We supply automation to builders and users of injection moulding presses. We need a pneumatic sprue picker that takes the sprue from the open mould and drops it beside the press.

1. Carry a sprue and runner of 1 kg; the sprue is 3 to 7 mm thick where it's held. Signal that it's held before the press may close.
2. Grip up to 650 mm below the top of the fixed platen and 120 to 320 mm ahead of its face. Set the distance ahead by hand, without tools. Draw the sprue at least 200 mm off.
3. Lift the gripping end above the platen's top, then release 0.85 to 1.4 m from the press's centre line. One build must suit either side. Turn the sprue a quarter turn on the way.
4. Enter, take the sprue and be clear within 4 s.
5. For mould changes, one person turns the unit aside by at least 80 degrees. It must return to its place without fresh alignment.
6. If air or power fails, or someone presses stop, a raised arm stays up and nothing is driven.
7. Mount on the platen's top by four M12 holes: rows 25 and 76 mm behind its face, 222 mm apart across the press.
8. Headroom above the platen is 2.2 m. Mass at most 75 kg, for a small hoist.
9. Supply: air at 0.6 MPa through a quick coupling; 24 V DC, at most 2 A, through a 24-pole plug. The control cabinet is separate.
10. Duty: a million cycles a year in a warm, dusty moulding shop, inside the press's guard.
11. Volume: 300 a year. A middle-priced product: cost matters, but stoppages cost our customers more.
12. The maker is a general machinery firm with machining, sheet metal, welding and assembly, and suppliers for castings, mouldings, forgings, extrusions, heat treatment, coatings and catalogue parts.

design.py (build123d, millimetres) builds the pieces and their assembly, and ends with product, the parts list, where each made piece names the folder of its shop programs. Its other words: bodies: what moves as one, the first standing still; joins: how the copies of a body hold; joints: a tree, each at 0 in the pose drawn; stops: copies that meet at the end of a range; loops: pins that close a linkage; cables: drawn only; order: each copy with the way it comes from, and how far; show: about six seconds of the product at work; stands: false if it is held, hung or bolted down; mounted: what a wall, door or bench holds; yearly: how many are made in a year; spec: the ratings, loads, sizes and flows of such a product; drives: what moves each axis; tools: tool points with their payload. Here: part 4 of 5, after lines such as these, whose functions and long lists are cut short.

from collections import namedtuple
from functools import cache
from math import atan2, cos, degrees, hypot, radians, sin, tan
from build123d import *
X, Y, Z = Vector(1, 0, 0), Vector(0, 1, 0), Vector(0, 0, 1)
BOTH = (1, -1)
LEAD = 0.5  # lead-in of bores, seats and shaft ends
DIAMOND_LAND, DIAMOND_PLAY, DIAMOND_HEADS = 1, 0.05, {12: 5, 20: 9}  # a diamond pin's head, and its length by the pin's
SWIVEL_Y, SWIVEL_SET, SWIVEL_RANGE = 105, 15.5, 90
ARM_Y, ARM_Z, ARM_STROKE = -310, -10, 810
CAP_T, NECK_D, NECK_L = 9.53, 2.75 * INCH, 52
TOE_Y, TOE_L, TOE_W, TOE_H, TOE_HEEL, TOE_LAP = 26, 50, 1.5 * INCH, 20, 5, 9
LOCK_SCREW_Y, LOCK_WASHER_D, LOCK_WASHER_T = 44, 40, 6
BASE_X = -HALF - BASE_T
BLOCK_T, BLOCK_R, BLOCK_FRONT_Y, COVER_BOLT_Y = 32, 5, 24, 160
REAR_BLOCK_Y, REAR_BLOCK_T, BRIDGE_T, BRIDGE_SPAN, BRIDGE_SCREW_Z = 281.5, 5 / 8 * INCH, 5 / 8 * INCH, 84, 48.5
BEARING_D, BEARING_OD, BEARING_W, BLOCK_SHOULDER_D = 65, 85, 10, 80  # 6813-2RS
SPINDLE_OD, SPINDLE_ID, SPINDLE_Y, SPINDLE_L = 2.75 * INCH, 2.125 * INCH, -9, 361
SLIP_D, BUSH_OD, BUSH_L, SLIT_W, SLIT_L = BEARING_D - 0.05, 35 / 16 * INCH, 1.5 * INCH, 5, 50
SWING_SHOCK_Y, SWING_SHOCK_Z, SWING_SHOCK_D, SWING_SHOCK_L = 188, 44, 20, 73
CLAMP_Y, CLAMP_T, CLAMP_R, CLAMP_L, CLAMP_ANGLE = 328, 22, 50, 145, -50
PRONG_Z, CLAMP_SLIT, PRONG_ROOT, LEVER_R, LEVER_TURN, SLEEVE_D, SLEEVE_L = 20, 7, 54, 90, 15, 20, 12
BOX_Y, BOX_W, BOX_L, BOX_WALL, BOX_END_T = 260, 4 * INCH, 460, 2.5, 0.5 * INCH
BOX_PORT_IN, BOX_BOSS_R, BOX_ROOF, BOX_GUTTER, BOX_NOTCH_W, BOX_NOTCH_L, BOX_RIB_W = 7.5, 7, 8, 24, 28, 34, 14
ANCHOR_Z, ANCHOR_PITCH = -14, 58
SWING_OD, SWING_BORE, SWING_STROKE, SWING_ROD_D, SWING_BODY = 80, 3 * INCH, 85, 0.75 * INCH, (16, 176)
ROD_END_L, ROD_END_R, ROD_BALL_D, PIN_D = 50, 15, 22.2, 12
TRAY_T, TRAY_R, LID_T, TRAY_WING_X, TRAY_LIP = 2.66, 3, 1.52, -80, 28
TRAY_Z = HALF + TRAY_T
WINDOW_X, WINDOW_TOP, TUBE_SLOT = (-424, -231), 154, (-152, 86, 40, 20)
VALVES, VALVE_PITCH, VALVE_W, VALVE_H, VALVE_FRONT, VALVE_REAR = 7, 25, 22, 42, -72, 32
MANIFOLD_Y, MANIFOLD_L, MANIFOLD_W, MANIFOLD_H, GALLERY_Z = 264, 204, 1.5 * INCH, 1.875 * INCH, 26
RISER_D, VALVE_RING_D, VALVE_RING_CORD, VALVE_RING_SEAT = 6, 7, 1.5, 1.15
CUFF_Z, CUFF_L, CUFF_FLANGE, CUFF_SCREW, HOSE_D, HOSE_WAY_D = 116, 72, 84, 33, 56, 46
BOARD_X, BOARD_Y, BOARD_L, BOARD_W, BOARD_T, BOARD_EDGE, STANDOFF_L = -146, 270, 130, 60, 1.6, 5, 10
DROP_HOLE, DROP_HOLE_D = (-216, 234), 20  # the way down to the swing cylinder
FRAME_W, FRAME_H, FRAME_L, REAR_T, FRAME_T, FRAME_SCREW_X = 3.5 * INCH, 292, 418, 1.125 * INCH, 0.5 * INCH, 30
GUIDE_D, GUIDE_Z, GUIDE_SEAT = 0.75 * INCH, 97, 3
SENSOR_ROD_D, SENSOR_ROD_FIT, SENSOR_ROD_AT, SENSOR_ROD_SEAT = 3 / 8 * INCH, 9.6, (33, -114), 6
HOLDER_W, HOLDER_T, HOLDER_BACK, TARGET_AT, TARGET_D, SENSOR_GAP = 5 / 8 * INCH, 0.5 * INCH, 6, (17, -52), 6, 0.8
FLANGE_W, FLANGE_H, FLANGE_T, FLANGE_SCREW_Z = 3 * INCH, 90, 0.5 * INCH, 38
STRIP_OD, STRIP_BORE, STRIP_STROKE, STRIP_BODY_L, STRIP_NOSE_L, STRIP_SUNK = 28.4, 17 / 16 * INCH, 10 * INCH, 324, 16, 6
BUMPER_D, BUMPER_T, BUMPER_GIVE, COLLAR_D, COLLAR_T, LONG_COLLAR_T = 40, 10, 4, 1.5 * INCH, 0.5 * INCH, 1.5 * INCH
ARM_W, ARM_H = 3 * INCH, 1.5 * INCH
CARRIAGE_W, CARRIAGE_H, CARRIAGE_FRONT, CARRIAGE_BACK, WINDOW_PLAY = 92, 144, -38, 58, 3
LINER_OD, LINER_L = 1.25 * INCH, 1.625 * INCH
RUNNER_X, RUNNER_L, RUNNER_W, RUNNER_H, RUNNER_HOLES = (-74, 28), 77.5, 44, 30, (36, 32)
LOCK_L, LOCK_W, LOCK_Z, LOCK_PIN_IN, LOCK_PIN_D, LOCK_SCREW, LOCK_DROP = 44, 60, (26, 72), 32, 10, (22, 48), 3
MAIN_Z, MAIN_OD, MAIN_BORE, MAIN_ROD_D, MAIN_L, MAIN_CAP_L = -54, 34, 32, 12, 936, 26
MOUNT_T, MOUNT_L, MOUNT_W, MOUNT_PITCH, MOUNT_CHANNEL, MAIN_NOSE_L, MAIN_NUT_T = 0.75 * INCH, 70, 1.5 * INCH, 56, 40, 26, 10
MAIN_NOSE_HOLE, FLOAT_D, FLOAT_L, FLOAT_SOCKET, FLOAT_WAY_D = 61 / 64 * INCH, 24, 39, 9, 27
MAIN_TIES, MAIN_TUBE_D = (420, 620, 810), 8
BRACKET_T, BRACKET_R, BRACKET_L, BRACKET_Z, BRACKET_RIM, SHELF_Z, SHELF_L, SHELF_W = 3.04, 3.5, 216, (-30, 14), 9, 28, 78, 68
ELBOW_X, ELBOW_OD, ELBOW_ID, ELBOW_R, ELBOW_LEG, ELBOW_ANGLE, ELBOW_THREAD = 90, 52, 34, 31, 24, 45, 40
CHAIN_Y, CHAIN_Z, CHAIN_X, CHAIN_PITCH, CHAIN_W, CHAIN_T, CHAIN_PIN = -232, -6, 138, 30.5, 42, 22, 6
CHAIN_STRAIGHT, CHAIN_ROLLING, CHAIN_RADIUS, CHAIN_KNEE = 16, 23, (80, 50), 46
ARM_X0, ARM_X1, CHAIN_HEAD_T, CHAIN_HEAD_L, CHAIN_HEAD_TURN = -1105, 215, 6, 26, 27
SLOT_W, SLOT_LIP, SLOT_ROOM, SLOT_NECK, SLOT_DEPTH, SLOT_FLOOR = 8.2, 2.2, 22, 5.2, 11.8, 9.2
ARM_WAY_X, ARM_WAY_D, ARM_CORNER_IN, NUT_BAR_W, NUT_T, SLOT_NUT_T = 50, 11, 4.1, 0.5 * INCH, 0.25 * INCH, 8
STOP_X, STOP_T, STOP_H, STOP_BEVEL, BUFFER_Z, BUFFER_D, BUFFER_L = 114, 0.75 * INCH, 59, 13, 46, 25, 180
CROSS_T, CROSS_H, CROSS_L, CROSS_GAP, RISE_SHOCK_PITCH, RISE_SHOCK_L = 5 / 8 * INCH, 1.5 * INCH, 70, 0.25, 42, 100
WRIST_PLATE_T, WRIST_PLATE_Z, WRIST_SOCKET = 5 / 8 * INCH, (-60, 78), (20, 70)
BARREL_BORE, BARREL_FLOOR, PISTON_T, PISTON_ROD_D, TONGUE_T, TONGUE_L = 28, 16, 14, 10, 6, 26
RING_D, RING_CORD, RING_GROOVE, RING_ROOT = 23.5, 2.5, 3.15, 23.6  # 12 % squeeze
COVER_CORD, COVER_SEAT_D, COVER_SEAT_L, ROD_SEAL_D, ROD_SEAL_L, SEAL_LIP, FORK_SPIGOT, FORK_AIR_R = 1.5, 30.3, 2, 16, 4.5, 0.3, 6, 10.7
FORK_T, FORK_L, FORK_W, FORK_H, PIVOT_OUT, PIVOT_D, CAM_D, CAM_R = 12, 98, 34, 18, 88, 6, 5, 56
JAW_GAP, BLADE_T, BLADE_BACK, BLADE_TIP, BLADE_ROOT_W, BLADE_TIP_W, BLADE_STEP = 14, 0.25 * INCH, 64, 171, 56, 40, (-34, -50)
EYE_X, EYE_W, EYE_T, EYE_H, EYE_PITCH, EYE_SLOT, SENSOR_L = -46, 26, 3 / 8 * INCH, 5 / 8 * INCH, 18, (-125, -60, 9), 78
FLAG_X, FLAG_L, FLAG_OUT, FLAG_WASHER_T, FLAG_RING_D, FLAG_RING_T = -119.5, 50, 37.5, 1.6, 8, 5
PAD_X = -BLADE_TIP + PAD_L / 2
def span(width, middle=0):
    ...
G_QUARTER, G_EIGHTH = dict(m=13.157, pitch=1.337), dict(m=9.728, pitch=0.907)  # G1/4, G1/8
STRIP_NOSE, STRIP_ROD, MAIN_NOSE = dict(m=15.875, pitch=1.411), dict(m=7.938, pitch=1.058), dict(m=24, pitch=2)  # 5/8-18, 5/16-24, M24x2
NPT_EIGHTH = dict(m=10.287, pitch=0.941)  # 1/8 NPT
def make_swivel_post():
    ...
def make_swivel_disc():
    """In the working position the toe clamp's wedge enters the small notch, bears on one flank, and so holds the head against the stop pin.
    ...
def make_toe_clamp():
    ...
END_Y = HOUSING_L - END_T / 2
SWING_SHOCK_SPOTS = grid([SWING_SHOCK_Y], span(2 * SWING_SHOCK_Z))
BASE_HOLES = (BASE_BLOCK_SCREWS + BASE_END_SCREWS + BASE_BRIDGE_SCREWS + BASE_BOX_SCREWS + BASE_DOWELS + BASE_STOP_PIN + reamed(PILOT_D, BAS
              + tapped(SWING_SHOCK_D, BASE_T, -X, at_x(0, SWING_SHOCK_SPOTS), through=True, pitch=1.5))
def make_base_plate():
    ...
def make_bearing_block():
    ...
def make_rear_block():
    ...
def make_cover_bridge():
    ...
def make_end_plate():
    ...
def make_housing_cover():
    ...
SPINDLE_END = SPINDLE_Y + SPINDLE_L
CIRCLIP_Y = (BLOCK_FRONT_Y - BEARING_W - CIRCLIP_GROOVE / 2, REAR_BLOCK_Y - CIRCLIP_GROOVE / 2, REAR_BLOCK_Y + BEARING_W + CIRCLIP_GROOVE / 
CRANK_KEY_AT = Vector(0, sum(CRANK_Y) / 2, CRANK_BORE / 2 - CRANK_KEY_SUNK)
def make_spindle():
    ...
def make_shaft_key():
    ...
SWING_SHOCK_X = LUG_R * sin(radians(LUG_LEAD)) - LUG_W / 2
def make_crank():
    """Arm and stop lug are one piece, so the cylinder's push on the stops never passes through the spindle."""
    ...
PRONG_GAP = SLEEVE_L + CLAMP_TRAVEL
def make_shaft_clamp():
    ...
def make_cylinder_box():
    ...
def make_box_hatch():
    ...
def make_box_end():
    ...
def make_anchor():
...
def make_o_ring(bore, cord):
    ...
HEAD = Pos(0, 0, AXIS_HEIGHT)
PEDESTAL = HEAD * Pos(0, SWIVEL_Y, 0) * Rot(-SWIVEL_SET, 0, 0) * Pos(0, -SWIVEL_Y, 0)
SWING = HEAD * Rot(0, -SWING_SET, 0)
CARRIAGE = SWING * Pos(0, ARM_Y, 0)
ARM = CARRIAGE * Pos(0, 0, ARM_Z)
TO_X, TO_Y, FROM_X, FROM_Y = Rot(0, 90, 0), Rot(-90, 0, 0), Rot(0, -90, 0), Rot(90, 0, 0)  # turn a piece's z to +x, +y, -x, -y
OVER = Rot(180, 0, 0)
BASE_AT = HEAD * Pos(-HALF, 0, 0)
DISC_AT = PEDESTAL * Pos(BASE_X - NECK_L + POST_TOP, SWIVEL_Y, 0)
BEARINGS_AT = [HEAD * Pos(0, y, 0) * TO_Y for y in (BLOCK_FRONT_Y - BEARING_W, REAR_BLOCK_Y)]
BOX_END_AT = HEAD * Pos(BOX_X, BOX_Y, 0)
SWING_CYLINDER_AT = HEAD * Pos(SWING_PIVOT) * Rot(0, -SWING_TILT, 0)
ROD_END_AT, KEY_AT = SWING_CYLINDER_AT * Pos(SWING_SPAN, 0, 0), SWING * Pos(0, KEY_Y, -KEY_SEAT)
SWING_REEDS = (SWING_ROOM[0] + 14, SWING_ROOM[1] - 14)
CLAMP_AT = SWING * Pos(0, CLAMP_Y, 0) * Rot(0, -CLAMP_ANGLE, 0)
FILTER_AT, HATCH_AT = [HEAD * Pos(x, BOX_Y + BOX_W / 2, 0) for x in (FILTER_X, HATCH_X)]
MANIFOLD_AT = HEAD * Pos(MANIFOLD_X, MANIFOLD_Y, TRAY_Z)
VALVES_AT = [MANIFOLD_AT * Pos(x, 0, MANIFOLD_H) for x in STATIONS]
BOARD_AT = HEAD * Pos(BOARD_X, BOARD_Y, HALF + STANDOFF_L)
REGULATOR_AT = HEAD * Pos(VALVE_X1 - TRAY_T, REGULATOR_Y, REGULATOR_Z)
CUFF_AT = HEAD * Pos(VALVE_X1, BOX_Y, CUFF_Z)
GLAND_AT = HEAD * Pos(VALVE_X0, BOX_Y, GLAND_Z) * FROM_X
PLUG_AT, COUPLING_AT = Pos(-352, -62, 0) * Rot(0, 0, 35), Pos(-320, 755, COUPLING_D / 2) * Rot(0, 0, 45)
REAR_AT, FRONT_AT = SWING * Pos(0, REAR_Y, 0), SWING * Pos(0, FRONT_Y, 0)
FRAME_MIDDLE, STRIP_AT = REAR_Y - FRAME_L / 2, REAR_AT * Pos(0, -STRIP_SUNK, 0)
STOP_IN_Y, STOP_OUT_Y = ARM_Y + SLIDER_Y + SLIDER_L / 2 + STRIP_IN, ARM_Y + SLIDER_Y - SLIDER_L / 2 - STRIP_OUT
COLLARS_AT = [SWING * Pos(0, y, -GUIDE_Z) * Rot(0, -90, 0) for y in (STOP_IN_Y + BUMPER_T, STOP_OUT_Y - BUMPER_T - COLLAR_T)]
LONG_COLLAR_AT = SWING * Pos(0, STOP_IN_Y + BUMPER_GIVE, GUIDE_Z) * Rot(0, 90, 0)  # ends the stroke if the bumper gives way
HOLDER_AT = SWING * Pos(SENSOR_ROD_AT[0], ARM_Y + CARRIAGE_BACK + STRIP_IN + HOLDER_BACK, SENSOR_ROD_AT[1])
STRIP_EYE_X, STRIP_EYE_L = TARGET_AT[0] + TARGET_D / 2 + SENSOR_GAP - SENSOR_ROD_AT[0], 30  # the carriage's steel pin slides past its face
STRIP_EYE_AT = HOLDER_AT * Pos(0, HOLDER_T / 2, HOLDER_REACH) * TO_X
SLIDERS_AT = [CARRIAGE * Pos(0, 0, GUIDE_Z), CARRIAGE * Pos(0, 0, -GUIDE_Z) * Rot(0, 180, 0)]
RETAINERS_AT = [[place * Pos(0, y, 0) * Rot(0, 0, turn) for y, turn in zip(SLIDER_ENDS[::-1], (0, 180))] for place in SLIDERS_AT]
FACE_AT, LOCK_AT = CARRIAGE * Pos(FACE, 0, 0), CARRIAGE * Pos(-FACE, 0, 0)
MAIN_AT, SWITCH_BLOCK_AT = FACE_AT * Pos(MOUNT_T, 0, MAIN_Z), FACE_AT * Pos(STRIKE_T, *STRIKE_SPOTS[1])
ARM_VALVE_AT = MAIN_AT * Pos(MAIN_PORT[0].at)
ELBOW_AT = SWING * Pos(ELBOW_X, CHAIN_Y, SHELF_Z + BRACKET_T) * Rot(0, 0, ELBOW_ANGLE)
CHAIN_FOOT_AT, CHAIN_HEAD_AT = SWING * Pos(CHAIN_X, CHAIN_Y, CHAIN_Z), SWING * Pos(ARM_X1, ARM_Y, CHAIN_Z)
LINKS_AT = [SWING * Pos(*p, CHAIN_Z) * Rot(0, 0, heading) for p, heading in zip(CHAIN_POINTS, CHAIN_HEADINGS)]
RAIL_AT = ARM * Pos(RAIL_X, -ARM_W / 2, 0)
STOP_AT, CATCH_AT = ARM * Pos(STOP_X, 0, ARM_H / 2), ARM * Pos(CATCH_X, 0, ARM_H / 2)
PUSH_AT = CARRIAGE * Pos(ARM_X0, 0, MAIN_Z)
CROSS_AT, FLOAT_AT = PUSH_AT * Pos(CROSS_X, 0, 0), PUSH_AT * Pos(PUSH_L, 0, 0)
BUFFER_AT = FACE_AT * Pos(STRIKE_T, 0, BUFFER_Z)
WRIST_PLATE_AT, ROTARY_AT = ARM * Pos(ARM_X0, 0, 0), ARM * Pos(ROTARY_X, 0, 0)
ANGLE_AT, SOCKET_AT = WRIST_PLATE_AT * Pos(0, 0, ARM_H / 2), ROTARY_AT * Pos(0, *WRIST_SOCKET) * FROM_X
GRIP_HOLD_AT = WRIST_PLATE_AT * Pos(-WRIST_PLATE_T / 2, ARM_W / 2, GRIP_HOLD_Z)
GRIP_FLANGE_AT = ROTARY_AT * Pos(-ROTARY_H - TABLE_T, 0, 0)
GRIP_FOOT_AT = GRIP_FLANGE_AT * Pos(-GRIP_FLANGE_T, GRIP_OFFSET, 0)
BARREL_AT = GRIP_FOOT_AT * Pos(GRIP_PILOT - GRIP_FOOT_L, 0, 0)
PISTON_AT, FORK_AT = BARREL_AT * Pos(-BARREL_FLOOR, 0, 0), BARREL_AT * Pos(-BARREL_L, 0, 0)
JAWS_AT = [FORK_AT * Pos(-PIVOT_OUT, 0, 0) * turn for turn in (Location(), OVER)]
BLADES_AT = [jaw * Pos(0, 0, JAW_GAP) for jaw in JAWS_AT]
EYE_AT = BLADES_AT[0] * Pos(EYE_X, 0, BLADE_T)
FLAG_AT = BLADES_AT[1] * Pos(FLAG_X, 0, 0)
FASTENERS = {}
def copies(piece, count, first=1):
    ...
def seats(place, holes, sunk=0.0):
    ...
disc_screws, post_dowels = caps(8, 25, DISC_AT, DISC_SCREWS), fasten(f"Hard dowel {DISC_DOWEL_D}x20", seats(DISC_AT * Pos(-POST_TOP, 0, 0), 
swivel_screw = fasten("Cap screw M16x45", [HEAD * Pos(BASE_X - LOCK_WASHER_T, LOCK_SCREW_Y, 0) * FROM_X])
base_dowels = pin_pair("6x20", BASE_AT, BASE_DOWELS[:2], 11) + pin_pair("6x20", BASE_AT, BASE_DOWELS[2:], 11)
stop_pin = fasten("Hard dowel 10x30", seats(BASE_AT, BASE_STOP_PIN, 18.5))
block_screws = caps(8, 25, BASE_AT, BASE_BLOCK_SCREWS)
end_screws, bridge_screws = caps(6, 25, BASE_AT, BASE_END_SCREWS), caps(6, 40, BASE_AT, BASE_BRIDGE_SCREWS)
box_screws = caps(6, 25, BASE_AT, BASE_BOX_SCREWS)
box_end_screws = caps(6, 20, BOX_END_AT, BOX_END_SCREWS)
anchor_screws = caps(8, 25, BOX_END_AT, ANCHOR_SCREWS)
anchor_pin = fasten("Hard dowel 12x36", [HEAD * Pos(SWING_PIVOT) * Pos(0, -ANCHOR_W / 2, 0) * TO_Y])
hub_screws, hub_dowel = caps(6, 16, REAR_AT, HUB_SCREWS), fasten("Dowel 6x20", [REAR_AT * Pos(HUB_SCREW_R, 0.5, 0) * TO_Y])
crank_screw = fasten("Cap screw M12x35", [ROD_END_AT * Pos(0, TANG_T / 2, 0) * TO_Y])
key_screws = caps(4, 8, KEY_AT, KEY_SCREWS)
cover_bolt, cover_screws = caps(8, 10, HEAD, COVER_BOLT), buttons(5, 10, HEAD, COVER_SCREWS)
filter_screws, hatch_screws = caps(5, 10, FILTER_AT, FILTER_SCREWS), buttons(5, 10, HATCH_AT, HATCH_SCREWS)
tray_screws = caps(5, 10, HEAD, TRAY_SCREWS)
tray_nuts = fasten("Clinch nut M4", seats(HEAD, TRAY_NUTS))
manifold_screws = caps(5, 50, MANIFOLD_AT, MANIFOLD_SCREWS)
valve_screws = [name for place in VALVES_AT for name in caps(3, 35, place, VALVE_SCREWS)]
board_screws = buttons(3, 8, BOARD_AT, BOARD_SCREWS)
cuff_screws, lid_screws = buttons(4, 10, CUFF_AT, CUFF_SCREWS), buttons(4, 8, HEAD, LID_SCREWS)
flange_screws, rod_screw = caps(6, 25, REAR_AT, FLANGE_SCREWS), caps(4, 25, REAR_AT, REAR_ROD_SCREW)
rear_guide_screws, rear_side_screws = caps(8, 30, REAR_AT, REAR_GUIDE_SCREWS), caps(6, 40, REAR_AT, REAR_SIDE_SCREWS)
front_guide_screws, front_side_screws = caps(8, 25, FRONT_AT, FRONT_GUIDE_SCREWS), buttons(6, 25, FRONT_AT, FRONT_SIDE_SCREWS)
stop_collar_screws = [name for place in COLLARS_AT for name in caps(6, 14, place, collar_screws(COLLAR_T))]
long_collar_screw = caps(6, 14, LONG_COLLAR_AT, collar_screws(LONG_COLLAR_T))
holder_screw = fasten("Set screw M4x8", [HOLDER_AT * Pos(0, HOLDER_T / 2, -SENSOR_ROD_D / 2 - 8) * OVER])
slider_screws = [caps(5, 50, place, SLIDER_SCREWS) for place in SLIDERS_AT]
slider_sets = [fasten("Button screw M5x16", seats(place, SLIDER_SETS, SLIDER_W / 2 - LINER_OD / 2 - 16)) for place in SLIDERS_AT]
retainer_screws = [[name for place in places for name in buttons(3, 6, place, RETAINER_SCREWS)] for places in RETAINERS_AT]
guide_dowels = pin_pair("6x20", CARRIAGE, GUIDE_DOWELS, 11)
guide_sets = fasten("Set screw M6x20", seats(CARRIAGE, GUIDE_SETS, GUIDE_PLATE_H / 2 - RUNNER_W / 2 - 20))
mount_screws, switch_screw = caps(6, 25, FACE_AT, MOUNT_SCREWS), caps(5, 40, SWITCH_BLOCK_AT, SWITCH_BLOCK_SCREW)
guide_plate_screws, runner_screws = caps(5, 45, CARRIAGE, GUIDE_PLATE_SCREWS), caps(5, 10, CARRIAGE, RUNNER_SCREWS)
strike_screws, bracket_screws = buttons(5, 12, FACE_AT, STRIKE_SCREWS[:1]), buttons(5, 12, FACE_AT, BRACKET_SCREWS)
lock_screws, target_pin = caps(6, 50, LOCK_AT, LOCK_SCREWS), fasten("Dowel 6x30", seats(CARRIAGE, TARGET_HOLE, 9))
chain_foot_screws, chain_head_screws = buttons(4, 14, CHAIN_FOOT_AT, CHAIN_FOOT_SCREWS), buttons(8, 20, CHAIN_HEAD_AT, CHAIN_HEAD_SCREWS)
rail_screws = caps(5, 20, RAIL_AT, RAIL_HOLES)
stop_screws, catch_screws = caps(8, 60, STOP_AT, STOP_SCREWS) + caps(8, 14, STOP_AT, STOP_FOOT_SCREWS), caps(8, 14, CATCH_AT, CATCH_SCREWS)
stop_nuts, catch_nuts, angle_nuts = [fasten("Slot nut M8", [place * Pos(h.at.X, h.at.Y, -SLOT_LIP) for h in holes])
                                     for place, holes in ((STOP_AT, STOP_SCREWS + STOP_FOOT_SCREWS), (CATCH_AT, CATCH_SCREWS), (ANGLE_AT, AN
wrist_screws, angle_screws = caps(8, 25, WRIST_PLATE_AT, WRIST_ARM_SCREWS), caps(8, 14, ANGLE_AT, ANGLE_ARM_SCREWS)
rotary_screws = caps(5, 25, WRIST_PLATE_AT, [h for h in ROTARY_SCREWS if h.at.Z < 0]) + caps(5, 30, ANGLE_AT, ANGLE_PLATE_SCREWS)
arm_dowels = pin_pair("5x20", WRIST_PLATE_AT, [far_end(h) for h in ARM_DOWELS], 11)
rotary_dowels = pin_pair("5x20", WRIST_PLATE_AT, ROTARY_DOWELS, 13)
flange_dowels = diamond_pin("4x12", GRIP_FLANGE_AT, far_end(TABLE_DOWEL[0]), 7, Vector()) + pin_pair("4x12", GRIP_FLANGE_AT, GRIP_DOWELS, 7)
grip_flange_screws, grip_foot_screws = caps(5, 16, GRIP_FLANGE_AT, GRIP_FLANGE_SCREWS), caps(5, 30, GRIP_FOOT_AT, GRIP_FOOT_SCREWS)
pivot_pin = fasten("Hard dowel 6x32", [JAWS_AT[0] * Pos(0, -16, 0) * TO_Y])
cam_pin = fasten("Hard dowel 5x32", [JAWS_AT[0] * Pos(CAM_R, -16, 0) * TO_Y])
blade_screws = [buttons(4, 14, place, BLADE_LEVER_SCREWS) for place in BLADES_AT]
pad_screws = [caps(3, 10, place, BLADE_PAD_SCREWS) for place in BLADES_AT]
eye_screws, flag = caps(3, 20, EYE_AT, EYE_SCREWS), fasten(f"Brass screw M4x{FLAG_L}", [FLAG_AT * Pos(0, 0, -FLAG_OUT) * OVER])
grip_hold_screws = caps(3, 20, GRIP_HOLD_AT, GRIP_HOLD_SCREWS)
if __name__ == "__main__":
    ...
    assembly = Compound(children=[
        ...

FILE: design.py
        PEDESTAL * Pos(BASE_X - NECK_L, SWIVEL_Y, 0) * make_swivel_post(),  # Swivel post-1
        DISC_AT * make_swivel_disc(),  # Swivel disc-1
        BASE_AT * make_base_plate(),  # Base plate-1
        BASE_AT * Pos(0, TOE_Y, 0) * make_toe_clamp(),  # Toe clamp-1
        HEAD * Pos(BASE_X, LOCK_SCREW_Y, 0) * FROM_X * make_ring(17, LOCK_WASHER_D, LOCK_WASHER_T, 1),  # Clamp washer-1
        HEAD * Pos(0, BLOCK_FRONT_Y, 0) * OVER * make_bearing_block(),  # Bearing block-1
        HEAD * Pos(0, REAR_BLOCK_Y, 0) * make_rear_block(),  # Rear block-1
        HEAD * Pos(0, COVER_BOLT_Y, 0) * make_cover_bridge(),  # Cover bridge-1
        *[place * make_ring(BEARING_D + 8.1, BEARING_OD, BEARING_W, 0.3) for place in BEARINGS_AT],  # Bearing outer ring
        *[place * make_ring(BEARING_D, BEARING_D + 8, BEARING_W) for place in BEARINGS_AT],  # Bearing inner ring
        HEAD * Pos(0, END_Y, 0) * make_end_plate(),  # End plate-1
        HEAD * make_housing_cover(),  # Housing cover-1
        *[HEAD * Pos(SWING_SHOCK_X, y, z) * make_swing_shock() for y, z in SWING_SHOCK_SPOTS],  # Swing shock absorber
        *[BASE_AT * Pos(0, y, z) * TO_X * Rot(0, 0, 30) * make_nut(SWING_SHOCK_D, 24, 6) for y, z in SWING_SHOCK_SPOTS],  # Swing stop nut
        SWING * make_spindle(),  # Spindle-1
        *[SWING * Pos(0, y, 0) * make_split_bush() for y in (SPINDLE_Y, SPINDLE_END - BUSH_L)],  # Split bush

        *[SWING * Pos(0, y, 0) * make_circlip() for y in CIRCLIP_Y],  # Circlip
        SWING * make_crank(),  # Crank-1
        SWING * Pos(CRANK_KEY_AT) * make_crank_key(),  # Crank key-1
        KEY_AT * make_shaft_key(),  # Shaft key-1
        CLAMP_AT * make_shaft_clamp(),  # Shaft clamp-1
        CLAMP_AT * Pos(LEVER_R, CLAMP_T / 2, -PRONG_GAP / 2) * make_ring(10.5, SLEEVE_D, SLEEVE_L),  # Clamp sleeve-1
        CLAMP_AT * Pos(LEVER_R, CLAMP_T / 2, PRONG_Z) * Rot(0, 0, LEVER_TURN) * make_clamp_lever(),  # Clamp lever-1
        HEAD * Pos(BASE_X, BOX_Y, 0) * make_cylinder_box(),  # Cylinder box-1
        HATCH_AT * make_box_hatch(),  # Box hatch-1
        BOX_END_AT * make_box_end(),  # Box end-1
        BOX_END_AT * Pos(0, 0, ANCHOR_Z) * make_anchor(),  # Anchor-1
        SWING_CYLINDER_AT * make_swing_cylinder(),  # Swing cylinder-1
        SWING_CYLINDER_AT * make_swing_rod(),  # Swing rod-1
        SWING_CYLINDER_AT * make_swing_holding_valve(),  # Swing holding valve-1
        ROD_END_AT * make_rod_end(),  # Rod end-1
        ROD_END_AT * make_rod_ball(),  # Rod end ball-1
        ROD_END_AT * Pos(-ROD_END_L, 0, 0) * FROM_X * make_nut(12, 18, 6),  # Rod end nut-1
        *[SWING_CYLINDER_AT * Pos(x, 0, 0) * make_reed_switch(SWING_OD) for x in SWING_REEDS],  # Swing reed switch
        FILTER_AT * make_filter_regulator(),  # Filter regulator-1
        FILTER_AT * make_dump_valve(),  # Dump valve-1
        HEAD * make_valve_tray(),  # Valve tray-1
        HEAD * Pos(*DROP_HOLE, TRAY_Z) * make_grommet(DROP_HOLE_D, DROP_HOLE_D - 3, TRAY_T + BOX_ROOF),  # Tray grommet-1
        HEAD * make_valve_lid(),  # Valve lid-1
        HEAD * Pos(TUBE_SLOT[0], BOX_Y - BOX_W / 2, TUBE_SLOT[1]) * make_lid_grommet(),  # Lid grommet-1
        MANIFOLD_AT * make_manifold(),  # Manifold-1
        MANIFOLD_AT * Pos(-MANIFOLD_L / 2, 0, GALLERY_Z) * FROM_X * make_inlet_elbow(),  # Inlet elbow-1
        MANIFOLD_AT * Pos(MANIFOLD_L / 2, 0, GALLERY_Z) * TO_X * make_gallery_plug(),  # Gallery plug-1
        *[place * Pos(0, 0, -VALVE_RING_SEAT / 2) * make_o_ring(VALVE_RING_D, VALVE_RING_CORD) for place in VALVES_AT],  # Valve seal
        VALVES_AT[0] * make_solenoid_valve(),  # Swing valve-1
        *[place * make_solenoid_valve() for place in VALVES_AT[1:3]],  # Slide valve
        *[place * make_solenoid_valve() for place in VALVES_AT[3:5]],  # Bistable valve
        *[place * make_solenoid_valve() for place in VALVES_AT[5:]],  # Solenoid valve
        *[VALVES_AT[valve] * Pos(0, VALVE_OUTLETS[port], -OUTLET_L) * OVER * make_blanking_plug() for valve, port in UNUSED_OUTLETS],  # Blanking plug
        *[place * Pos(0, VALVE_FRONT, z) * FROM_Y * make_throttle() for place in VALVES_AT[:1] + VALVES_AT[2:] for z in THROTTLE_Z],  # Speed control
        *[VALVES_AT[1] * Pos(0, VALVE_FRONT, z) * FROM_Y * make_fixed_throttle() for z in THROTTLE_Z],  # Fixed throttle
        *[HEAD * Pos(h.at) * make_ring(3, 4.2, STANDOFF_L) for h in TRAY_STANDOFFS],  # Standoff
        BOARD_AT * make_valve_board(),  # Valve board-1
        REGULATOR_AT * make_grip_regulator(),  # Grip regulator-1
        REGULATOR_AT * Pos(TRAY_T, 0, 0) * TO_X * make_nut(30, 36, 8),  # Regulator nut-1
        REGULATOR_AT * Pos(-42, 0, -4) * FROM_X * make_quick_exhaust(),  # Quick exhaust valve-1
        CUFF_AT * make_hose_cuff(),  # Hose cuff-1
        CUFF_AT * Pos(CUFF_L - 3, 0, 0) * make_hose_clip(),  # Hose clip-1
        GLAND_AT * make_cable_gland(),  # Cable gland-1
        GLAND_AT * Pos(0, 0, -TRAY_T - 6) * make_nut(25, 32, 6),  # Gland nut-1
        PLUG_AT * make_control_plug(),  # Control plug-1
        COUPLING_AT * make_air_coupling(),  # Air coupling plug-1
        REAR_AT * make_swing_shaft(),  # Swing shaft-1
        REAR_AT * Pos(0, REAR_T, 0) * make_shaft_bumper(),  # Shaft bumper-1
        REAR_AT * make_rear_plate(),  # Rear plate-1
        REAR_AT * make_cylinder_flange(),  # Cylinder flange-1
        STRIP_AT * make_strip_cylinder(),  # Strip cylinder-1
        STRIP_AT * Pos(STRIP_PORTS[0].at) * make_strip_elbow(),  # Strip elbow-1
        STRIP_AT * Pos(STRIP_PORTS[1].at) * TO_Y * make_strip_fitting(),  # Strip fitting-1
        REAR_AT * Pos(0, -FLANGE_T, 0) * FROM_Y * make_nut(STRIP_NOSE["m"], 23.8, 9),  # Strip nose nut-1
        STRIP_AT * make_strip_rod(),  # Strip rod-1
        CARRIAGE * Pos(0, CARRIAGE_BACK, 0) * TO_Y * make_nut(STRIP_ROD["m"], 12.7, 4.8),  # Strip rod nut-1
        FRONT_AT * make_front_plate(),  # Front plate-1
        *[SWING * Pos(0, FRAME_MIDDLE, s * SIDE_Z) * make_side_bar() for s in BOTH],  # Side bar
        *[SWING * Pos(0, FRAME_MIDDLE, s * GUIDE_Z) * make_guide_shaft() for s in BOTH],  # Guide shaft
        SWING * Pos(SENSOR_ROD_AT[0], FRAME_MIDDLE + 0.5, SENSOR_ROD_AT[1]) * make_sensor_rod(),  # Sensor rod-1
        HOLDER_AT * make_sensor_holder(),  # Sensor holder-1
        STRIP_EYE_AT * Pos(0, 0, STRIP_EYE_X) * make_barrel_sensor(STRIP_EYE_L),  # Strip sensor-1
        STRIP_EYE_AT * Pos(0, 0, HOLDER_W / 2) * make_nut(8, 13, 4),  # Sensor nut-1
        SWING * Pos(0, STOP_IN_Y, -GUIDE_Z) * make_strip_bumper(),  # Orange bumper-1
        SWING * Pos(0, STOP_OUT_Y - BUMPER_T, -GUIDE_Z) * make_strip_bumper(),  # Black bumper-1
        *[place * make_shaft_collar(COLLAR_T) for place in COLLARS_AT],  # Stop collar
        LONG_COLLAR_AT * make_shaft_collar(LONG_COLLAR_T),  # Long collar-1
        CARRIAGE * make_carriage(),  # Carriage-1
        *[place * make_bushing_block() for place in SLIDERS_AT],  # Bushing block
        *[place * Pos(0, y, 0) * TO_Y * make_ring(GUIDE_D + 0.04, LINER_OD, LINER_L, LEAD) for place in SLIDERS_AT for y in (SLIDER_ENDS[1] - LINER_L, SLIDER_ENDS[0])],  # Linear bearing
        *[place * make_bushing_retainer() for places in RETAINERS_AT for place in places],  # Bushing retainer
        *[seat * make_nut(5, 8, 2.5) for place in SLIDERS_AT for seat in seats(place, SLIDER_SETS)],  # Bearing screw nut
        CARRIAGE * make_guide_plate(),  # Guide plate-1
        *[ARM * Pos(x, -ARM_W / 2, 0) * make_guide_block() for x in RUNNER_X],  # Guide block
        FACE_AT * make_strike_plate(),  # Strike plate-1
        SWITCH_BLOCK_AT * make_switch_block(),  # Switch block-1
        FACE_AT * make_chain_bracket(),  # Chain bracket-1
        ELBOW_AT * make_hose_elbow(),  # Hose elbow-1
        ELBOW_AT * Pos(0, 0, -BRACKET_T - 6) * make_nut(ELBOW_THREAD, 46, 6),  # Elbow nut-1
        ELBOW_AT * Pos(ELBOW_R + ELBOW_LEG - 3, 0, ELBOW_R) * Rot(70, 0, 0) * make_hose_clip(),  # Hose clip-2
        LOCK_AT * make_lock_cylinder(),  # Lock cylinder-1
        LOCK_AT * Pos(-LOCK_L, 0, LOCK_PORT_Z) * make_lock_port(),  # Lock port-1
        LOCK_AT * Pos(-LOCK_PIN_IN, 0, 0) * make_lock_pin(),  # Lock pin-1
        MAIN_AT * make_main_cylinder(),  # Main cylinder-1
        MAIN_AT * make_main_cylinder_cap(),  # Main cylinder cap-1
        FACE_AT * make_cylinder_mount(),  # Cylinder mount-1
        MAIN_AT * Pos(-MOUNT_WEB, 0, 0) * FROM_X * make_nut(MAIN_NOSE["m"], 32, MAIN_NUT_T),  # Main nose nut-1
        ARM_VALVE_AT * make_arm_holding_valve(),  # Arm holding valve-1
        MAIN_AT * make_main_rod(),  # Main rod-1
        MAIN_AT * Pos(MAIN_REED_X, 0, 0) * Rot(-40, 0, 0) * make_reed_switch(MAIN_OD),  # Arm reed switch-1
        *[MAIN_AT * Pos(x, 0, 0) * Rot(15, 0, 0) * make_cable_tie() for x in MAIN_TIES],  # Cable tie
        CHAIN_FOOT_AT * make_chain_foot(),  # Chain foot-1
        *[seat * make_nut(4, 7, 5) for seat in seats(FACE_AT, CHAIN_FOOT_HOLES)],  # Chain foot nut
        *[CHAIN_FOOT_AT * Pos(k * CHAIN_PITCH, 0, 0) * make_chain_link() for k in range(CHAIN_STRAIGHT)],  # Chain link
        *[place * make_chain_link() for place in LINKS_AT],  # Chain link
        CHAIN_HEAD_AT * make_chain_head(),  # Chain head-1
        ARM * Pos(ARM_X0, 0, 0) * make_arm(),  # Arm-1
        *[WRIST_PLATE_AT * turn * Pos(ARM_WAY_X, 0, ARM_H / 2) * make_grommet(ARM_WAY_D, ARM_WAY_D - 1.4, SLOT_LIP) for turn in (Location(), OVER)],  # Arm grommet
        RAIL_AT * make_rail(),  # Rail-1
        RAIL_AT * Pos(0, SLOT_LIP, 0) * make_nut_bar(),  # Nut bar-1
        STOP_AT * make_stop_block(),  # Stop block-1
        BUFFER_AT * make_arm_shock(),  # Arm shock absorber-1
        BUFFER_AT * Pos(BUFFER_L - 6, 0, 0) * make_shock_dial(),  # Shock dial-1
        STOP_AT * Pos(STOP_T, 0, BUFFER_RISE) * TO_X * make_nut(BUFFER_D, 30, 7),  # Arm shock nut-1
        CATCH_AT * make_catch(),  # Catch-1
        PUSH_AT * Rot(30, 0, 0) * make_push_rod(),  # Push rod-1
        CROSS_AT * make_crosshead(),  # Crosshead-1
        CROSS_AT * Pos(CROSS_T, 0, 0) * TO_X * make_ring(10.5, 20, 2),  # Push rod washer-1
        CROSS_AT * Pos(CROSS_T + 2, 0, 0) * TO_X * make_nut(10, 16, 5),  # Push rod nut-1
        FLOAT_AT * make_floating_joint(),  # Floating joint-1
        FLOAT_AT * Pos(FLOAT_L, 0, 0) * TO_X * make_nut(10, 16, 5),  # Push rod nut-2
        *[LOCK_AT * Pos(-ARM_STROKE, y, MAIN_Z) * make_rise_shock() for y in span(RISE_SHOCK_PITCH)],  # Rise shock absorber
        *[CROSS_AT * Pos(0, y, 0) * FROM_X * make_nut(14, 17, 5) for y in span(RISE_SHOCK_PITCH)],  # Rise shock nut
        WRIST_PLATE_AT * make_wrist_plate(),  # Wrist plate-1
        ANGLE_AT * make_wrist_angle(),  # Wrist angle-1
        SOCKET_AT * make_wrist_socket(),  # Wrist socket-1
        GRIP_HOLD_AT * make_grip_holding_valve(),  # Grip holding valve-1
        ROTARY_AT * make_rotary_body(),  # Rotary actuator-1
        ROTARY_AT * make_rotary_table(),  # Rotary table-1
        GRIP_FLANGE_AT * make_gripper_flange(),  # Gripper flange-1
        GRIP_FOOT_AT * make_gripper_foot(),  # Gripper foot-1
        BARREL_AT * make_gripper_barrel(),  # Gripper barrel-1
        seats(BARREL_AT, [BARREL_PORT])[0] * make_push_fitting(),  # Push fitting-1
        seats(FORK_AT, [FORK_PORT])[0] * make_push_fitting(),  # Push fitting-2
        PISTON_AT * make_gripper_piston(),  # Gripper piston-1
        PISTON_AT * Pos(-PISTON_T / 2, 0, 0) * TO_X * make_o_ring(RING_D, RING_CORD),  # Piston seal-1
        FORK_AT * Pos(COVER_SEAT_L / 2, 0, 0) * TO_X * make_o_ring(BARREL_BORE, COVER_CORD),  # Cover seal-1
        FORK_AT * Pos(FORK_SPIGOT, 0, 0) * FROM_X * make_ring(PISTON_ROD_D - 2 * SEAL_LIP, ROD_SEAL_D + 2 * SEAL_LIP, ROD_SEAL_L),  # Rod seal-1
        FORK_AT * make_gripper_fork(),  # Gripper fork-1
        *[FORK_AT * Pos(-FORK_T - 6.5, y, z) * FROM_X * make_tie_rod() for y, z in TIE_SPOTS],  # Tie rod
        *[FORK_AT * Pos(-FORK_T, y, z) * FROM_X * make_nut(4, 7, 5) for y, z in TIE_SPOTS],  # Tie rod nut
        *[jaw * Pos(0, LEVER_Y, 0) * make_jaw_lever() for jaw in JAWS_AT],  # Jaw lever
        *[place * make_jaw_blade() for place in BLADES_AT],  # Jaw blade
        *[place * Pos(PAD_X, 0, 0) * make_jaw_pad() for place in BLADES_AT],  # Jaw pad
        EYE_AT * make_sensor_block(),  # Sensor block-1
        EYE_AT * Pos(12 - SENSOR_L, 0, EYE_H / 2) * TO_X * make_barrel_sensor(SENSOR_L),  # Sprue sensor-1
        EYE_AT * Pos(-EYE_T / 2, 0, EYE_H / 2) * FROM_X * make_nut(8, 13, 4),  # Sensor nut-2
        *[FLAG_AT * Pos(0, 0, z) * make_ring(4.3, 12, FLAG_WASHER_T) for z in (BLADE_T, -FLAG_WASHER_T)],  # Flag washer
        *[FLAG_AT * Pos(0, 0, z) * make_nut(4, 7, 3.2) for z in (BLADE_T + FLAG_WASHER_T, -FLAG_WASHER_T - 3.2)],  # Flag nut
        FLAG_AT * Pos(0, 0, -FLAG_OUT) * make_ring(4, FLAG_RING_D, FLAG_RING_T),  # Flag ring-1
        *[place * make_cap_screw(4, 50) for place in FASTENERS["Brass screw M4x50"]],  # Brass screw M4x50
        *[place * make_button_screw(3, 6) for place in FASTENERS["Button screw M3x6"]],  # Button screw M3x6
        *[place * make_button_screw(3, 8) for place in FASTENERS["Button screw M3x8"]],  # Button screw M3x8
        *[place * make_button_screw(4, 8) for place in FASTENERS["Button screw M4x8"]],  # Button screw M4x8
        *[place * make_button_screw(4, 10) for place in FASTENERS["Button screw M4x10"]],  # Button screw M4x10
        *[place * make_button_screw(4, 14) for place in FASTENERS["Button screw M4x14"]],  # Button screw M4x14
        *[place * make_button_screw(5, 10) for place in FASTENERS["Button screw M5x10"]],  # Button screw M5x10
        *[place * make_button_screw(5, 12) for place in FASTENERS["Button screw M5x12"]],  # Button screw M5x12
        *[place * make_button_screw(5, 16) for place in FASTENERS["Button screw M5x16"]],  # Button screw M5x16
        *[place * make_button_screw(6, 25) for place in FASTENERS["Button screw M6x25"]],  # Button screw M6x25
        *[place * make_button_screw(8, 20) for place in FASTENERS["Button screw M8x20"]],  # Button screw M8x20
        *[place * make_cap_screw(3, 10) for place in FASTENERS["Cap screw M3x10"]],  # Cap screw M3x10
        *[place * make_cap_screw(3, 20) for place in FASTENERS["Cap screw M3x20"]],  # Cap screw M3x20
        *[place * make_cap_screw(3, 35) for place in FASTENERS["Cap screw M3x35"]],  # Cap screw M3x35
        *[place * make_cap_screw(4, 8) for place in FASTENERS["Cap screw M4x8"]],  # Cap screw M4x8
        *[place * make_cap_screw(4, 25) for place in FASTENERS["Cap screw M4x25"]],  # Cap screw M4x25
        *[place * make_cap_screw(5, 10) for place in FASTENERS["Cap screw M5x10"]],  # Cap screw M5x10
        *[place * make_cap_screw(5, 16) for place in FASTENERS["Cap screw M5x16"]],  # Cap screw M5x16
        *[place * make_cap_screw(5, 20) for place in FASTENERS["Cap screw M5x20"]],  # Cap screw M5x20
        *[place * make_cap_screw(5, 25) for place in FASTENERS["Cap screw M5x25"]],  # Cap screw M5x25
        *[place * make_cap_screw(5, 30) for place in FASTENERS["Cap screw M5x30"]],  # Cap screw M5x30
        *[place * make_cap_screw(5, 40) for place in FASTENERS["Cap screw M5x40"]],  # Cap screw M5x40
        *[place * make_cap_screw(5, 45) for place in FASTENERS["Cap screw M5x45"]],  # Cap screw M5x45
        *[place * make_cap_screw(5, 50) for place in FASTENERS["Cap screw M5x50"]],  # Cap screw M5x50
        *[place * make_cap_screw(6, 14) for place in FASTENERS["Cap screw M6x14"]],  # Cap screw M6x14
        *[place * make_cap_screw(6, 16) for place in FASTENERS["Cap screw M6x16"]],  # Cap screw M6x16
        *[place * make_cap_screw(6, 20) for place in FASTENERS["Cap screw M6x20"]],  # Cap screw M6x20
        *[place * make_cap_screw(6, 25) for place in FASTENERS["Cap screw M6x25"]],  # Cap screw M6x25
        *[place * make_cap_screw(6, 40) for place in FASTENERS["Cap screw M6x40"]],  # Cap screw M6x40
        *[place * make_cap_screw(6, 50) for place in FASTENERS["Cap screw M6x50"]],  # Cap screw M6x50
        *[place * make_cap_screw(8, 10) for place in FASTENERS["Cap screw M8x10"]],  # Cap screw M8x10
        *[place * make_cap_screw(8, 14) for place in FASTENERS["Cap screw M8x14"]],  # Cap screw M8x14
        *[place * make_cap_screw(8, 25) for place in FASTENERS["Cap screw M8x25"]],  # Cap screw M8x25
        *[place * make_cap_screw(8, 30) for place in FASTENERS["Cap screw M8x30"]],  # Cap screw M8x30
        *[place * make_cap_screw(8, 60) for place in FASTENERS["Cap screw M8x60"]],  # Cap screw M8x60
        *[place * make_cap_screw(12, 35) for place in FASTENERS["Cap screw M12x35"]],  # Cap screw M12x35
        *[place * make_cap_screw(16, 45) for place in FASTENERS["Cap screw M16x45"]],  # Cap screw M16x45
        *[place * make_clinch_nut() for place in FASTENERS["Clinch nut M4"]],  # Clinch nut M4
        *[place * make_diamond_pin(4, 12) for place in FASTENERS["Diamond pin 4x12"]],  # Diamond pin 4x12
        *[place * make_diamond_pin(5, 20) for place in FASTENERS["Diamond pin 5x20"]],  # Diamond pin 5x20
        *[place * make_diamond_pin(6, 20) for place in FASTENERS["Diamond pin 6x20"]],  # Diamond pin 6x20
        *[place * make_dowel(4, 12) for place in FASTENERS["Dowel 4x12"]],  # Dowel 4x12
        *[place * make_dowel(5, 20) for place in FASTENERS["Dowel 5x20"]],  # Dowel 5x20
        *[place * make_dowel(6, 20) for place in FASTENERS["Dowel 6x20"]],  # Dowel 6x20
        *[place * make_dowel(6, 30) for place in FASTENERS["Dowel 6x30"]],  # Dowel 6x30
        *[place * make_dowel(5, 32) for place in FASTENERS["Hard dowel 5x32"]],  # Hard dowel 5x32
        *[place * make_dowel(6, 32) for place in FASTENERS["Hard dowel 6x32"]],  # Hard dowel 6x32
        *[place * make_dowel(8, 20) for place in FASTENERS["Hard dowel 8x20"]],  # Hard dowel 8x20
        *[place * make_dowel(10, 30) for place in FASTENERS["Hard dowel 10x30"]],  # Hard dowel 10x30
        *[place * make_dowel(12, 36) for place in FASTENERS["Hard dowel 12x36"]],  # Hard dowel 12x36
        *[place * make_set_screw(4, 8) for place in FASTENERS["Set screw M4x8"]],  # Set screw M4x8
        *[place * make_set_screw(6, 20) for place in FASTENERS["Set screw M6x20"]],  # Set screw M6x20

        *[place * make_slot_nut() for place in FASTENERS["Slot nut M8"]],  # Slot nut M8
    ])


# ================================================================ the product
def xyz(v):
    return [round(c, 4) for c in Vector(v)]


def point(place, p=(0, 0, 0)):
    return xyz((place * Pos(Vector(p))).position)


def way(place, v):
    return xyz(((place * Pos(Vector(v))).position - place.position).normalized())


def female(holes):
    return [{"male": False, "d": h.tap, "pitch": h.pitch, "from": xyz(h.at), "to": xyz(h.at + h.along * h.tap_depth)} for h in holes if h.tap]


def thread(male, d, pitch, along, start, end, at=(0, 0, 0)):
    return [{"male": male, "d": d, "pitch": pitch, "from": xyz(Vector(at) + along * start), "to": xyz(Vector(at) + along * end)}]


def bought(name, finish, material="steel", grams=None, threads=None):
    return {"bought": name, "finish": finish, "material": material, **({"grams": grams} if grams else {}), **({"threads": threads} if threads else {})}


def lock_nut(m, pitch, height, finish="zinc steel", material="steel"):
    return bought(f"lock nut M{m}x{pitch}", finish, material, threads=thread(False, m, pitch, Z, 0, height))


ALU, SECTION, SHEET, STEEL = "aluminium 6061-T6", "aluminium 6063-T6", "aluminium 5052-H32", "mild steel S235"
CREAM, GREY, BRIGHT, BLUED = "#eef0e8 paint", "#9a9c9c paint", "aluminium", "blackened steel"
MADE = {
    (STEEL, CREAM): ["Foot", "Column", "Column cap", "Swivel post", "Chain bracket"],
    (SHEET, CREAM): ["Housing cover", "Box hatch", "Valve tray", "Valve lid"],
    (STEEL, BLUED): ["Anchor"],
    ("structural steel S355", BLUED): ["Swivel disc"],
    (STEEL, "zinc steel"): ["Strike plate", "Jaw pad"],
    ("steel C45", BLUED): ["Toe clamp", "Crank", "Shaft key", "Catch", "Jaw lever"],
    ("steel C45", "steel"): ["Spindle"],
    ("steel C45", "chrome"): ["Swing shaft"],
    (ALU, CREAM): ["Base plate", "End plate", "Box end", "Front plate", "Side bar", "Guide plate", "Sensor rod"],
    ("aluminium 7075-T6", CREAM): ["Shaft clamp"],
    (ALU, "#161618 anodised"): ["Bearing block", "Rear block", "Cover bridge", "Cylinder mount", "Rear plate", "Carriage", "Bushing block", "Gripper foot", "Sensor holder", "Manifold"],
    (ALU, BRIGHT): ["Cylinder flange", "Nut bar", "Stop block", "Push rod", "Crosshead", "Wrist plate", "Wrist angle", "Switch block", "Gripper flange", "Jaw blade", "Sensor block"],
    ("aluminium 7075-T6", BRIGHT): ["Gripper fork"],
    (SHEET, BRIGHT): ["Bushing retainer"],
    (SECTION, CREAM): ["Cylinder box"],
    (SECTION, BRIGHT): ["Arm"],
    ("stainless steel 303", "stainless steel"): ["Gripper barrel"],
    ("brass C360", "brass"): ["Gripper piston"],
    ("rubber NBR", "#b8502c rubber"): ["Shaft bumper"],
    ("FR4", "green plastic"): ["Valve board"],
}
PIECES = {name: {"folder": name.lower().replace(" ", "_"), "material": material, "finish": finish} for (material, finish), names in MADE.items() for name in names}
PIECES |= {f"{colour} bumper": {"folder": "strip_bumper", "material": "rubber NBR", "finish": finish} for colour, finish in (("Orange", "#b8502c rubber"), ("Black", "black rubber"))}
for name, holes in (("Base plate", BASE_HOLES), ("Carriage", CARRIAGE_HOLES), ("Push rod", PUSH_HOLES), ("Stop block", STOP_HOLES), ("Gripper foot", GRIP_FOOT_HOLES),
                    ("Crosshead", CROSS_HOLES), ("Wrist plate", WRIST_PLATE_HOLES), ("Gripper fork", FORK_HOLES), ("Sensor block", EYE_HOLES)):
    PIECES[name]["threads"] = female(holes)

BEARING = "ball bearing 6813-2RS, 65 x 85 x 10"
SWING_UNIT = "air cylinder 3 inch bore x 85, rear pivot, rod turned to M12x1.25, cushions for 12 J, magnetic piston, 10 bar"
STRIP_UNIT = "round air cylinder 1 1/16 inch bore x 10 inch, nose 5/8-18, rod 5/16-24, ports 1/8 NPT, 10 bar"
MAIN_UNIT = "round air cylinder 32 x 820, nose M24x2, long rod, magnetic piston, 10 bar"
LOCK_UNIT = "air cylinder with locking pin, 16 x 12, spring extended, 10 bar"
WRIST_UNIT = "pneumatic rotary table actuator, 90 degrees, 2 N m, table on a crossed roller bearing for 50 N m of tilt"
HOLDING_VALVE = "double pilot-operated check valve with two exhaust throttles and manual release, banjo G1/8"
ARM_SHOCK, CHAIN = "adjustable shock absorber M25x1.5, stroke 25, 68 J", "plastic cable chain 22 x 42, pitch 30.5, bend radius 38"
ROD_END, VALVE = "rod end with ball joint 12 mm, female M12x1.25", "24 V 2.4 W, 900 L/min, push-in ports 8 mm"
GUIDE = "linear guide size 20, rail 1300 with two ball blocks"
REED, SENSOR = "reed switch 24 V with band clip", "inductive proximity sensor M8x1, 24 V PNP"
PIECES |= {
    "Clamp washer": bought("heavy washer DIN 7349 for M16", BLUED),
    "Bearing outer ring": bought(BEARING, "steel", grams=70), "Bearing inner ring": bought(BEARING, "steel", grams=60),
    "Swing shock absorber": bought("shock absorber M20x1.5 with cap and end stop, stroke 12, 59 J", BLUED, grams=130, threads=thread(True, SWING_SHOCK_D, 1.5, X, -12, -SWING_SHOCK_L)),
    "Swing stop nut": lock_nut(SWING_SHOCK_D, 1.5, 6),
    "Circlip": bought("circlip DIN 471, 65 x 2.5", BLUED, "spring steel") | {"flexible": True},
    "Split bush": bought("wrapped bronze bush, PTFE lined, 2 x 2 3/16 x 1 1/2 inch", "bronze", "bronze"),
    "Crank key": bought("parallel key DIN 6885-3, 8 x 5 x 40", "steel"),
    "Clamp lever": bought("adjustable clamp lever M10 x 40", "black plastic", "zinc", 140, thread(True, 10, 1.5, -Z, 0, 2 * PRONG_Z)),
    "Clamp sleeve": bought("spacer ring 10.5 x 20 x 12", "bronze", "bronze"),
    "Swing cylinder": bought(SWING_UNIT, BRIGHT, "aluminium", 1300, female(SWING_PORT)),
    "Swing holding valve": bought(HOLDING_VALVE + ", for 6 mm tube", "nickel", "aluminium", 60, thread(True, *G_EIGHTH.values(), -X, 0, 6, SWING_PORT[0].at)),
    "Swing rod": bought(SWING_UNIT, "chrome", grams=1000, threads=thread(True, 12, 1.25, X, SWING_SPAN - ROD_END_L - 8, SWING_SPAN - ROD_END_L + 18)),
    "Rod end": bought(ROD_END, "zinc steel", grams=85, threads=thread(False, 12, 1.25, X, -ROD_END_L, 22 - ROD_END_L)), "Rod end ball": bought(ROD_END, "steel", grams=25),
    "Rod end nut": lock_nut(12, 1.25, 6),
    "Swing reed switch": bought(REED + " for an 80 mm barrel", "black plastic", "PA6", 18),
    "Arm reed switch": bought(REED + " for a 34 mm barrel", "black plastic", "PA6", 12),
    "Filter regulator": bought("air filter regulator G1/4 with bracket and gauge, 10 bar", "dark grey plastic", "aluminium", 300, female(FILTER_PORT)),
    "Dump valve": bought("soft-start and dump solenoid valve 3/2 G1/4 with nipple and silencer, 24 V 2.4 W, 10 bar", "dark grey plastic", "aluminium", 260,
                         thread(True, *G_QUARTER.values(), -Z, 0, 8, FILTER_PORT[0].at)),
    "Inlet elbow": bought("push-in elbow G1/4 for 10 mm tube", "nickel", "brass", 35, thread(True, *G_QUARTER.values(), -Z, 0, 9)),
    "Gallery plug": bought("sealing plug G1/4", "brass", "brass", threads=thread(True, *G_QUARTER.values(), -Z, 0, 9)),
    **{name: bought(f"solenoid valve 5/3, two coils, exhaust centre, {VALVE}", "black plastic", "aluminium", 160, female(THROTTLE_PORTS)) for name in ("Swing valve", "Slide valve")},
    "Bistable valve": bought(f"solenoid valve 5/2, two coils, bistable, {VALVE}", "black plastic", "aluminium", 160, female(THROTTLE_PORTS)),
    "Solenoid valve": bought(f"solenoid valve 5/2, spring return, {VALVE}", "black plastic", "aluminium", 140, female(THROTTLE_PORTS)),
    "Valve seal": {"bought": f"ORING {VALVE_RING_D}x{VALVE_RING_CORD}", "material": "rubber NBR"},
    "Blanking plug": bought("blanking stopper for 8 mm push-in air ports", "black plastic", "PA6"),
    "Speed control": bought("exhaust throttle G1/8, 520 L/min", "brass", "brass", 14, thread(True, *G_EIGHTH.values(), -Z, 0, 6)),
    "Fixed throttle": bought("fixed exhaust throttle G1/8, 290 L/min", "brass", "brass", 12, thread(True, *G_EIGHTH.values(), -Z, 0, 6)),
    "Lid grommet": bought("oval grommet for a 40 x 20 slot", "black rubber", "rubber NBR"),
    "Tray grommet": bought("grommet for a 20 mm hole", "black rubber", "rubber NBR"), "Arm grommet": bought("grommet for an 11 mm hole", "black rubber", "rubber NBR"),
    "Standoff": {"bought": f"STANDOFF M3x{STANDOFF_L}"},
    "Grip regulator": bought("air pressure regulator G1/4 with back-flow valve and gauge, panel mount", "black plastic", "zinc", 190, thread(True, 30, 1.5, X, 0, 14) + thread(False, *G_QUARTER.values(), X, -42, -32, (0, 0, -4))),
    "Regulator nut": lock_nut(30, 1.5, 8, "black plastic", "PA6"),
    "Quick exhaust valve": bought("quick exhaust valve G1/4 with push-in fitting", "brass", "brass", 140, thread(True, *G_QUARTER.values(), -Z, 0, 8)),
    "Hose cuff": bought("flanged connector for 56 mm corrugated conduit", "white plastic", "PA6"),
    "Hose elbow": bought("elbow connector M40 for 56 mm corrugated conduit", "white plastic", "PA6", threads=thread(True, ELBOW_THREAD, 1.5, -Z, 0, 10)),
    "Elbow nut": lock_nut(ELBOW_THREAD, 1.5, 6, "white plastic", "PA6"),
    "Hose clip": bought("worm drive hose clip 50 to 70", "stainless steel", "stainless steel", 25),
    "Cable gland": bought("cable gland M25x1.5 for 14 mm cable", "grey plastic", "PA6", threads=thread(True, 25, 1.5, -Z, 0, 11)),
    "Gland nut": lock_nut(25, 1.5, 6, "grey plastic", "PA6"),
    "Control plug": bought("rectangular connector, 24 poles 10 A, hood with gland", GREY, "aluminium", 260),
    "Air coupling plug": bought("quick coupling plug DN 7.2 for 10 mm air tube", "brass", "brass", 40),
    "Strip cylinder": bought(STRIP_UNIT, "stainless steel", "stainless steel", 330, thread(True, *STRIP_NOSE.values(), -Y, 0, STRIP_NOSE_L) + female(STRIP_PORTS)),
    "Strip nose nut": bought("jam nut 5/8-18", BLUED, threads=thread(False, *STRIP_NOSE.values(), Z, 0, 9)),
    "Strip elbow": bought("push-in elbow 1/8 NPT for 4 mm tube", "nickel", "brass", 9, thread(True, *NPT_EIGHTH.values(), X, 0, 5)),
    "Strip fitting": bought("push-in fitting 1/8 NPT for 4 mm tube", "nickel", "brass", 7, thread(True, *NPT_EIGHTH.values(), -Z, 0, 5)),
    "Strip rod": bought(STRIP_UNIT, "chrome", grams=160, threads=thread(True, *STRIP_ROD.values(), Y, STRIP_TIP, STRIP_TIP + 22)),
    "Strip rod nut": bought("jam nut 5/16-24", "zinc steel", threads=thread(False, *STRIP_ROD.values(), Z, 0, 4.8)),
    "Strip sensor": bought(SENSOR + ", short", "nickel", "brass", 10, thread(True, 8, 1, Z, 0, STRIP_EYE_L - 4)),
    "Sprue sensor": bought(SENSOR + ", long, quasi-flush, range 4 mm", "nickel", "brass", 20, thread(True, 8, 1, Z, 0, SENSOR_L - 4)),
    "Sensor nut": {"bought": "ISO4035 M8x1"}, "Flag nut": {"bought": "ISO4032 M4"}, "Flag washer": bought("heavy washer DIN 7349 for M4", "zinc steel"),
    "Flag ring": bought(f"round threaded spacer M4, {FLAG_RING_D} x {FLAG_RING_T}", "zinc steel", threads=thread(False, 4, 0.7, Z, 0, FLAG_RING_T)),
    f"Brass screw M4x{FLAG_L}": bought(f"brass socket cap screw DIN 912, M4 x {FLAG_L}, fully threaded", "brass", "brass", threads=thread(True, 4, 0.7, -Z, 0, FLAG_L)),
    "Wrist socket": bought("keyed panel connector M8, 3 poles 3 A, with plug", "black plastic", "PA6", 14, thread(True, 8, 1, -Z, 0, WRIST_PLATE_T + 4)),
    "Stop collar": bought("clamping shaft collar 3/4 x 1 1/2 x 1/2 inch", BLUED, threads=female(collar_taps(COLLAR_T))),
    "Long collar": bought("clamping shaft collar 3/4 inch, triple width", BLUED, threads=female(collar_taps(LONG_COLLAR_T))),
    "Guide shaft": bought(f"linear shaft 3/4 inch x {GUIDE_L}, hardened to 60 HRC, ground and chromed, ends tapped M8", "chrome", threads=female(GUIDE_HOLES)),
    "Linear bearing": bought("self-aligning linear ball bushing 3/4 x 1 1/4 x 1 5/8 inch, sealed, 5 kN", "steel", grams=65),
    "Bearing screw nut": {"bought": "ISO4035 M5"}, "Chain foot nut": {"bought": "ISO10511 M4"},
    "Rail": bought(GUIDE, "steel", grams=2850), "Guide block": bought(GUIDE, "steel", grams=300, threads=female(RUNNER_TAPS)),
    "Lock cylinder": bought(LOCK_UNIT, GREY, "aluminium", 230), "Lock port": bought(LOCK_UNIT, "black plastic", "PA6", 6), "Lock pin": bought(LOCK_UNIT, "chrome", grams=25),
    "Main cylinder": bought(MAIN_UNIT, "#a9b4ba paint", "stainless steel", 1000, thread(True, *MAIN_NOSE.values(), -X, 0, MAIN_NOSE_L) + female(MAIN_PORT)),
    "Main nose nut": lock_nut(*MAIN_NOSE.values(), MAIN_NUT_T),
    "Arm holding valve": bought(HOLDING_VALVE + ", for 8 mm tube", "nickel", "aluminium", 75, thread(True, *G_EIGHTH.values(), -Y, 0, 6)),
    "Grip holding valve": bought("double pilot-operated check valve with manual release, in line, push-in ports 4 mm", "nickel", "aluminium", 35),
    "Floating joint": bought("floating joint M10x1.25 for piston rods, 0.5 mm and 5 degrees, 2.5 kN", "zinc steel", grams=80,
                             threads=thread(True, 10, 1.25, X, -15, 9) + thread(False, 10, 1.25, X, FLOAT_L - FLOAT_SOCKET - 2, FLOAT_L)),
    "Main cylinder cap": bought(MAIN_UNIT, "black plastic", "aluminium", 70),
    "Main rod": bought(MAIN_UNIT, "chrome", grams=930, threads=thread(True, 10, 1.25, X, MAIN_TIP, MAIN_TIP + 23)),
    "Push rod nut": lock_nut(10, 1.25, 5), "Push rod washer": {"bought": "ISO7089 M10"},
    "Rise shock absorber": bought("shock absorber M14x1.5, stroke 25, 28 J", BLUED, grams=95, threads=thread(True, 14, 1.5, X, -5, -RISE_SHOCK_L)),
    "Rise shock nut": lock_nut(14, 1.5, 5),
    "Cable tie": bought("cable tie 4 x 200 with tube loop", "white plastic", "PA6") | {"flexible": True},
    "Chain foot": bought(CHAIN, "black plastic", "PA6"), "Chain link": bought(CHAIN, "black plastic", "PA6"), "Chain head": bought(CHAIN, "zinc steel", "steel", 70),
    "Arm shock absorber": bought(ARM_SHOCK, BLUED, grams=380, threads=thread(True, BUFFER_D, 1.5, X, 30, BUFFER_L - 6)), "Shock dial": bought(ARM_SHOCK, "copper", "brass", 10),
    "Arm shock nut": lock_nut(BUFFER_D, 1.5, 7, BLUED),
    "Rotary actuator": bought(WRIST_UNIT, BRIGHT, "aluminium", 900, female(ROTARY_TAPS)), "Rotary table": bought(WRIST_UNIT, BRIGHT, "aluminium", 200, female(TABLE_TAPS)),
    "Push fitting": bought("push-in fitting M5 for 4 mm tube", "nickel", "brass", 4, thread(True, 5, 0.8, -Z, 0, 4.5)),
    "Piston seal": {"bought": f"ORING {RING_D}x{RING_CORD}", "material": "rubber NBR"},
    "Cover seal": {"bought": f"ORING {BARREL_BORE}x{COVER_CORD}", "material": "rubber NBR"},
    "Rod seal": bought("pneumatic rod seal 10 x 16 x 4.5, press-in", "black rubber", "rubber NBR"),
    "Tie rod": {"bought": f"ROD M4x{TIE_L}"}, "Tie rod nut": {"bought": "ISO10511 M4"},
    "Clinch nut M4": {"bought": "CLINCH M4"},
    "Slot nut M8": bought("T-slot nut M8 for 8 mm slots", "zinc steel", threads=thread(False, 8, 1.25, -Z, 0, SLOT_NUT_T)),
}
STANDARDS = {"Cap screw": "ISO4762", "Button screw": "ISO7380", "Set screw": "ISO4026", "Dowel": "ISO2338"}
for name in FASTENERS:
    kind, size = name.rsplit(" ", 1)
    if kind in STANDARDS:
        PIECES[name] = {"bought": f"{STANDARDS[kind]} {size}", "finish": BLUED if kind == "Cap screw" else "steel"}
    elif kind == "Hard dowel":
        PIECES[name] = bought(f"hardened dowel pin ISO 8734, {size}", "steel")
    elif kind == "Diamond pin":
        PIECES[name] = bought(f"diamond dowel pin {size}, hardened and ground, shank m6, head {DIAMOND_PLAY} under size", "steel")


def ones(*pieces):
    return [f"{piece}-1" for piece in pieces]


def two(*pieces):
    return [name for piece in pieces for name in copies(piece, 2)]


ROLLING = [f"link {k + 1}" for k in range(CHAIN_ROLLING)]
valves, valve_seals = ones("Swing valve") + two("Slide valve", "Bistable valve", "Solenoid valve"), copies("Valve seal", VALVES)
throttles, stoppers = copies("Speed control", 2 * VALVES - 2) + two("Fixed throttle"), copies("Blanking plug", len(UNUSED_OUTLETS))
fixed_links, rolling_links = copies("Chain link", CHAIN_STRAIGHT), copies("Chain link", CHAIN_ROLLING, CHAIN_STRAIGHT + 1)
retainers = copies("Bushing retainer", 4)
BODIES = {
    "pedestal": ones("Foot", "Column", "Column cap", "Swivel post", "Swivel disc", "Control plug", "Air coupling plug") + disc_screws + post_dowels,
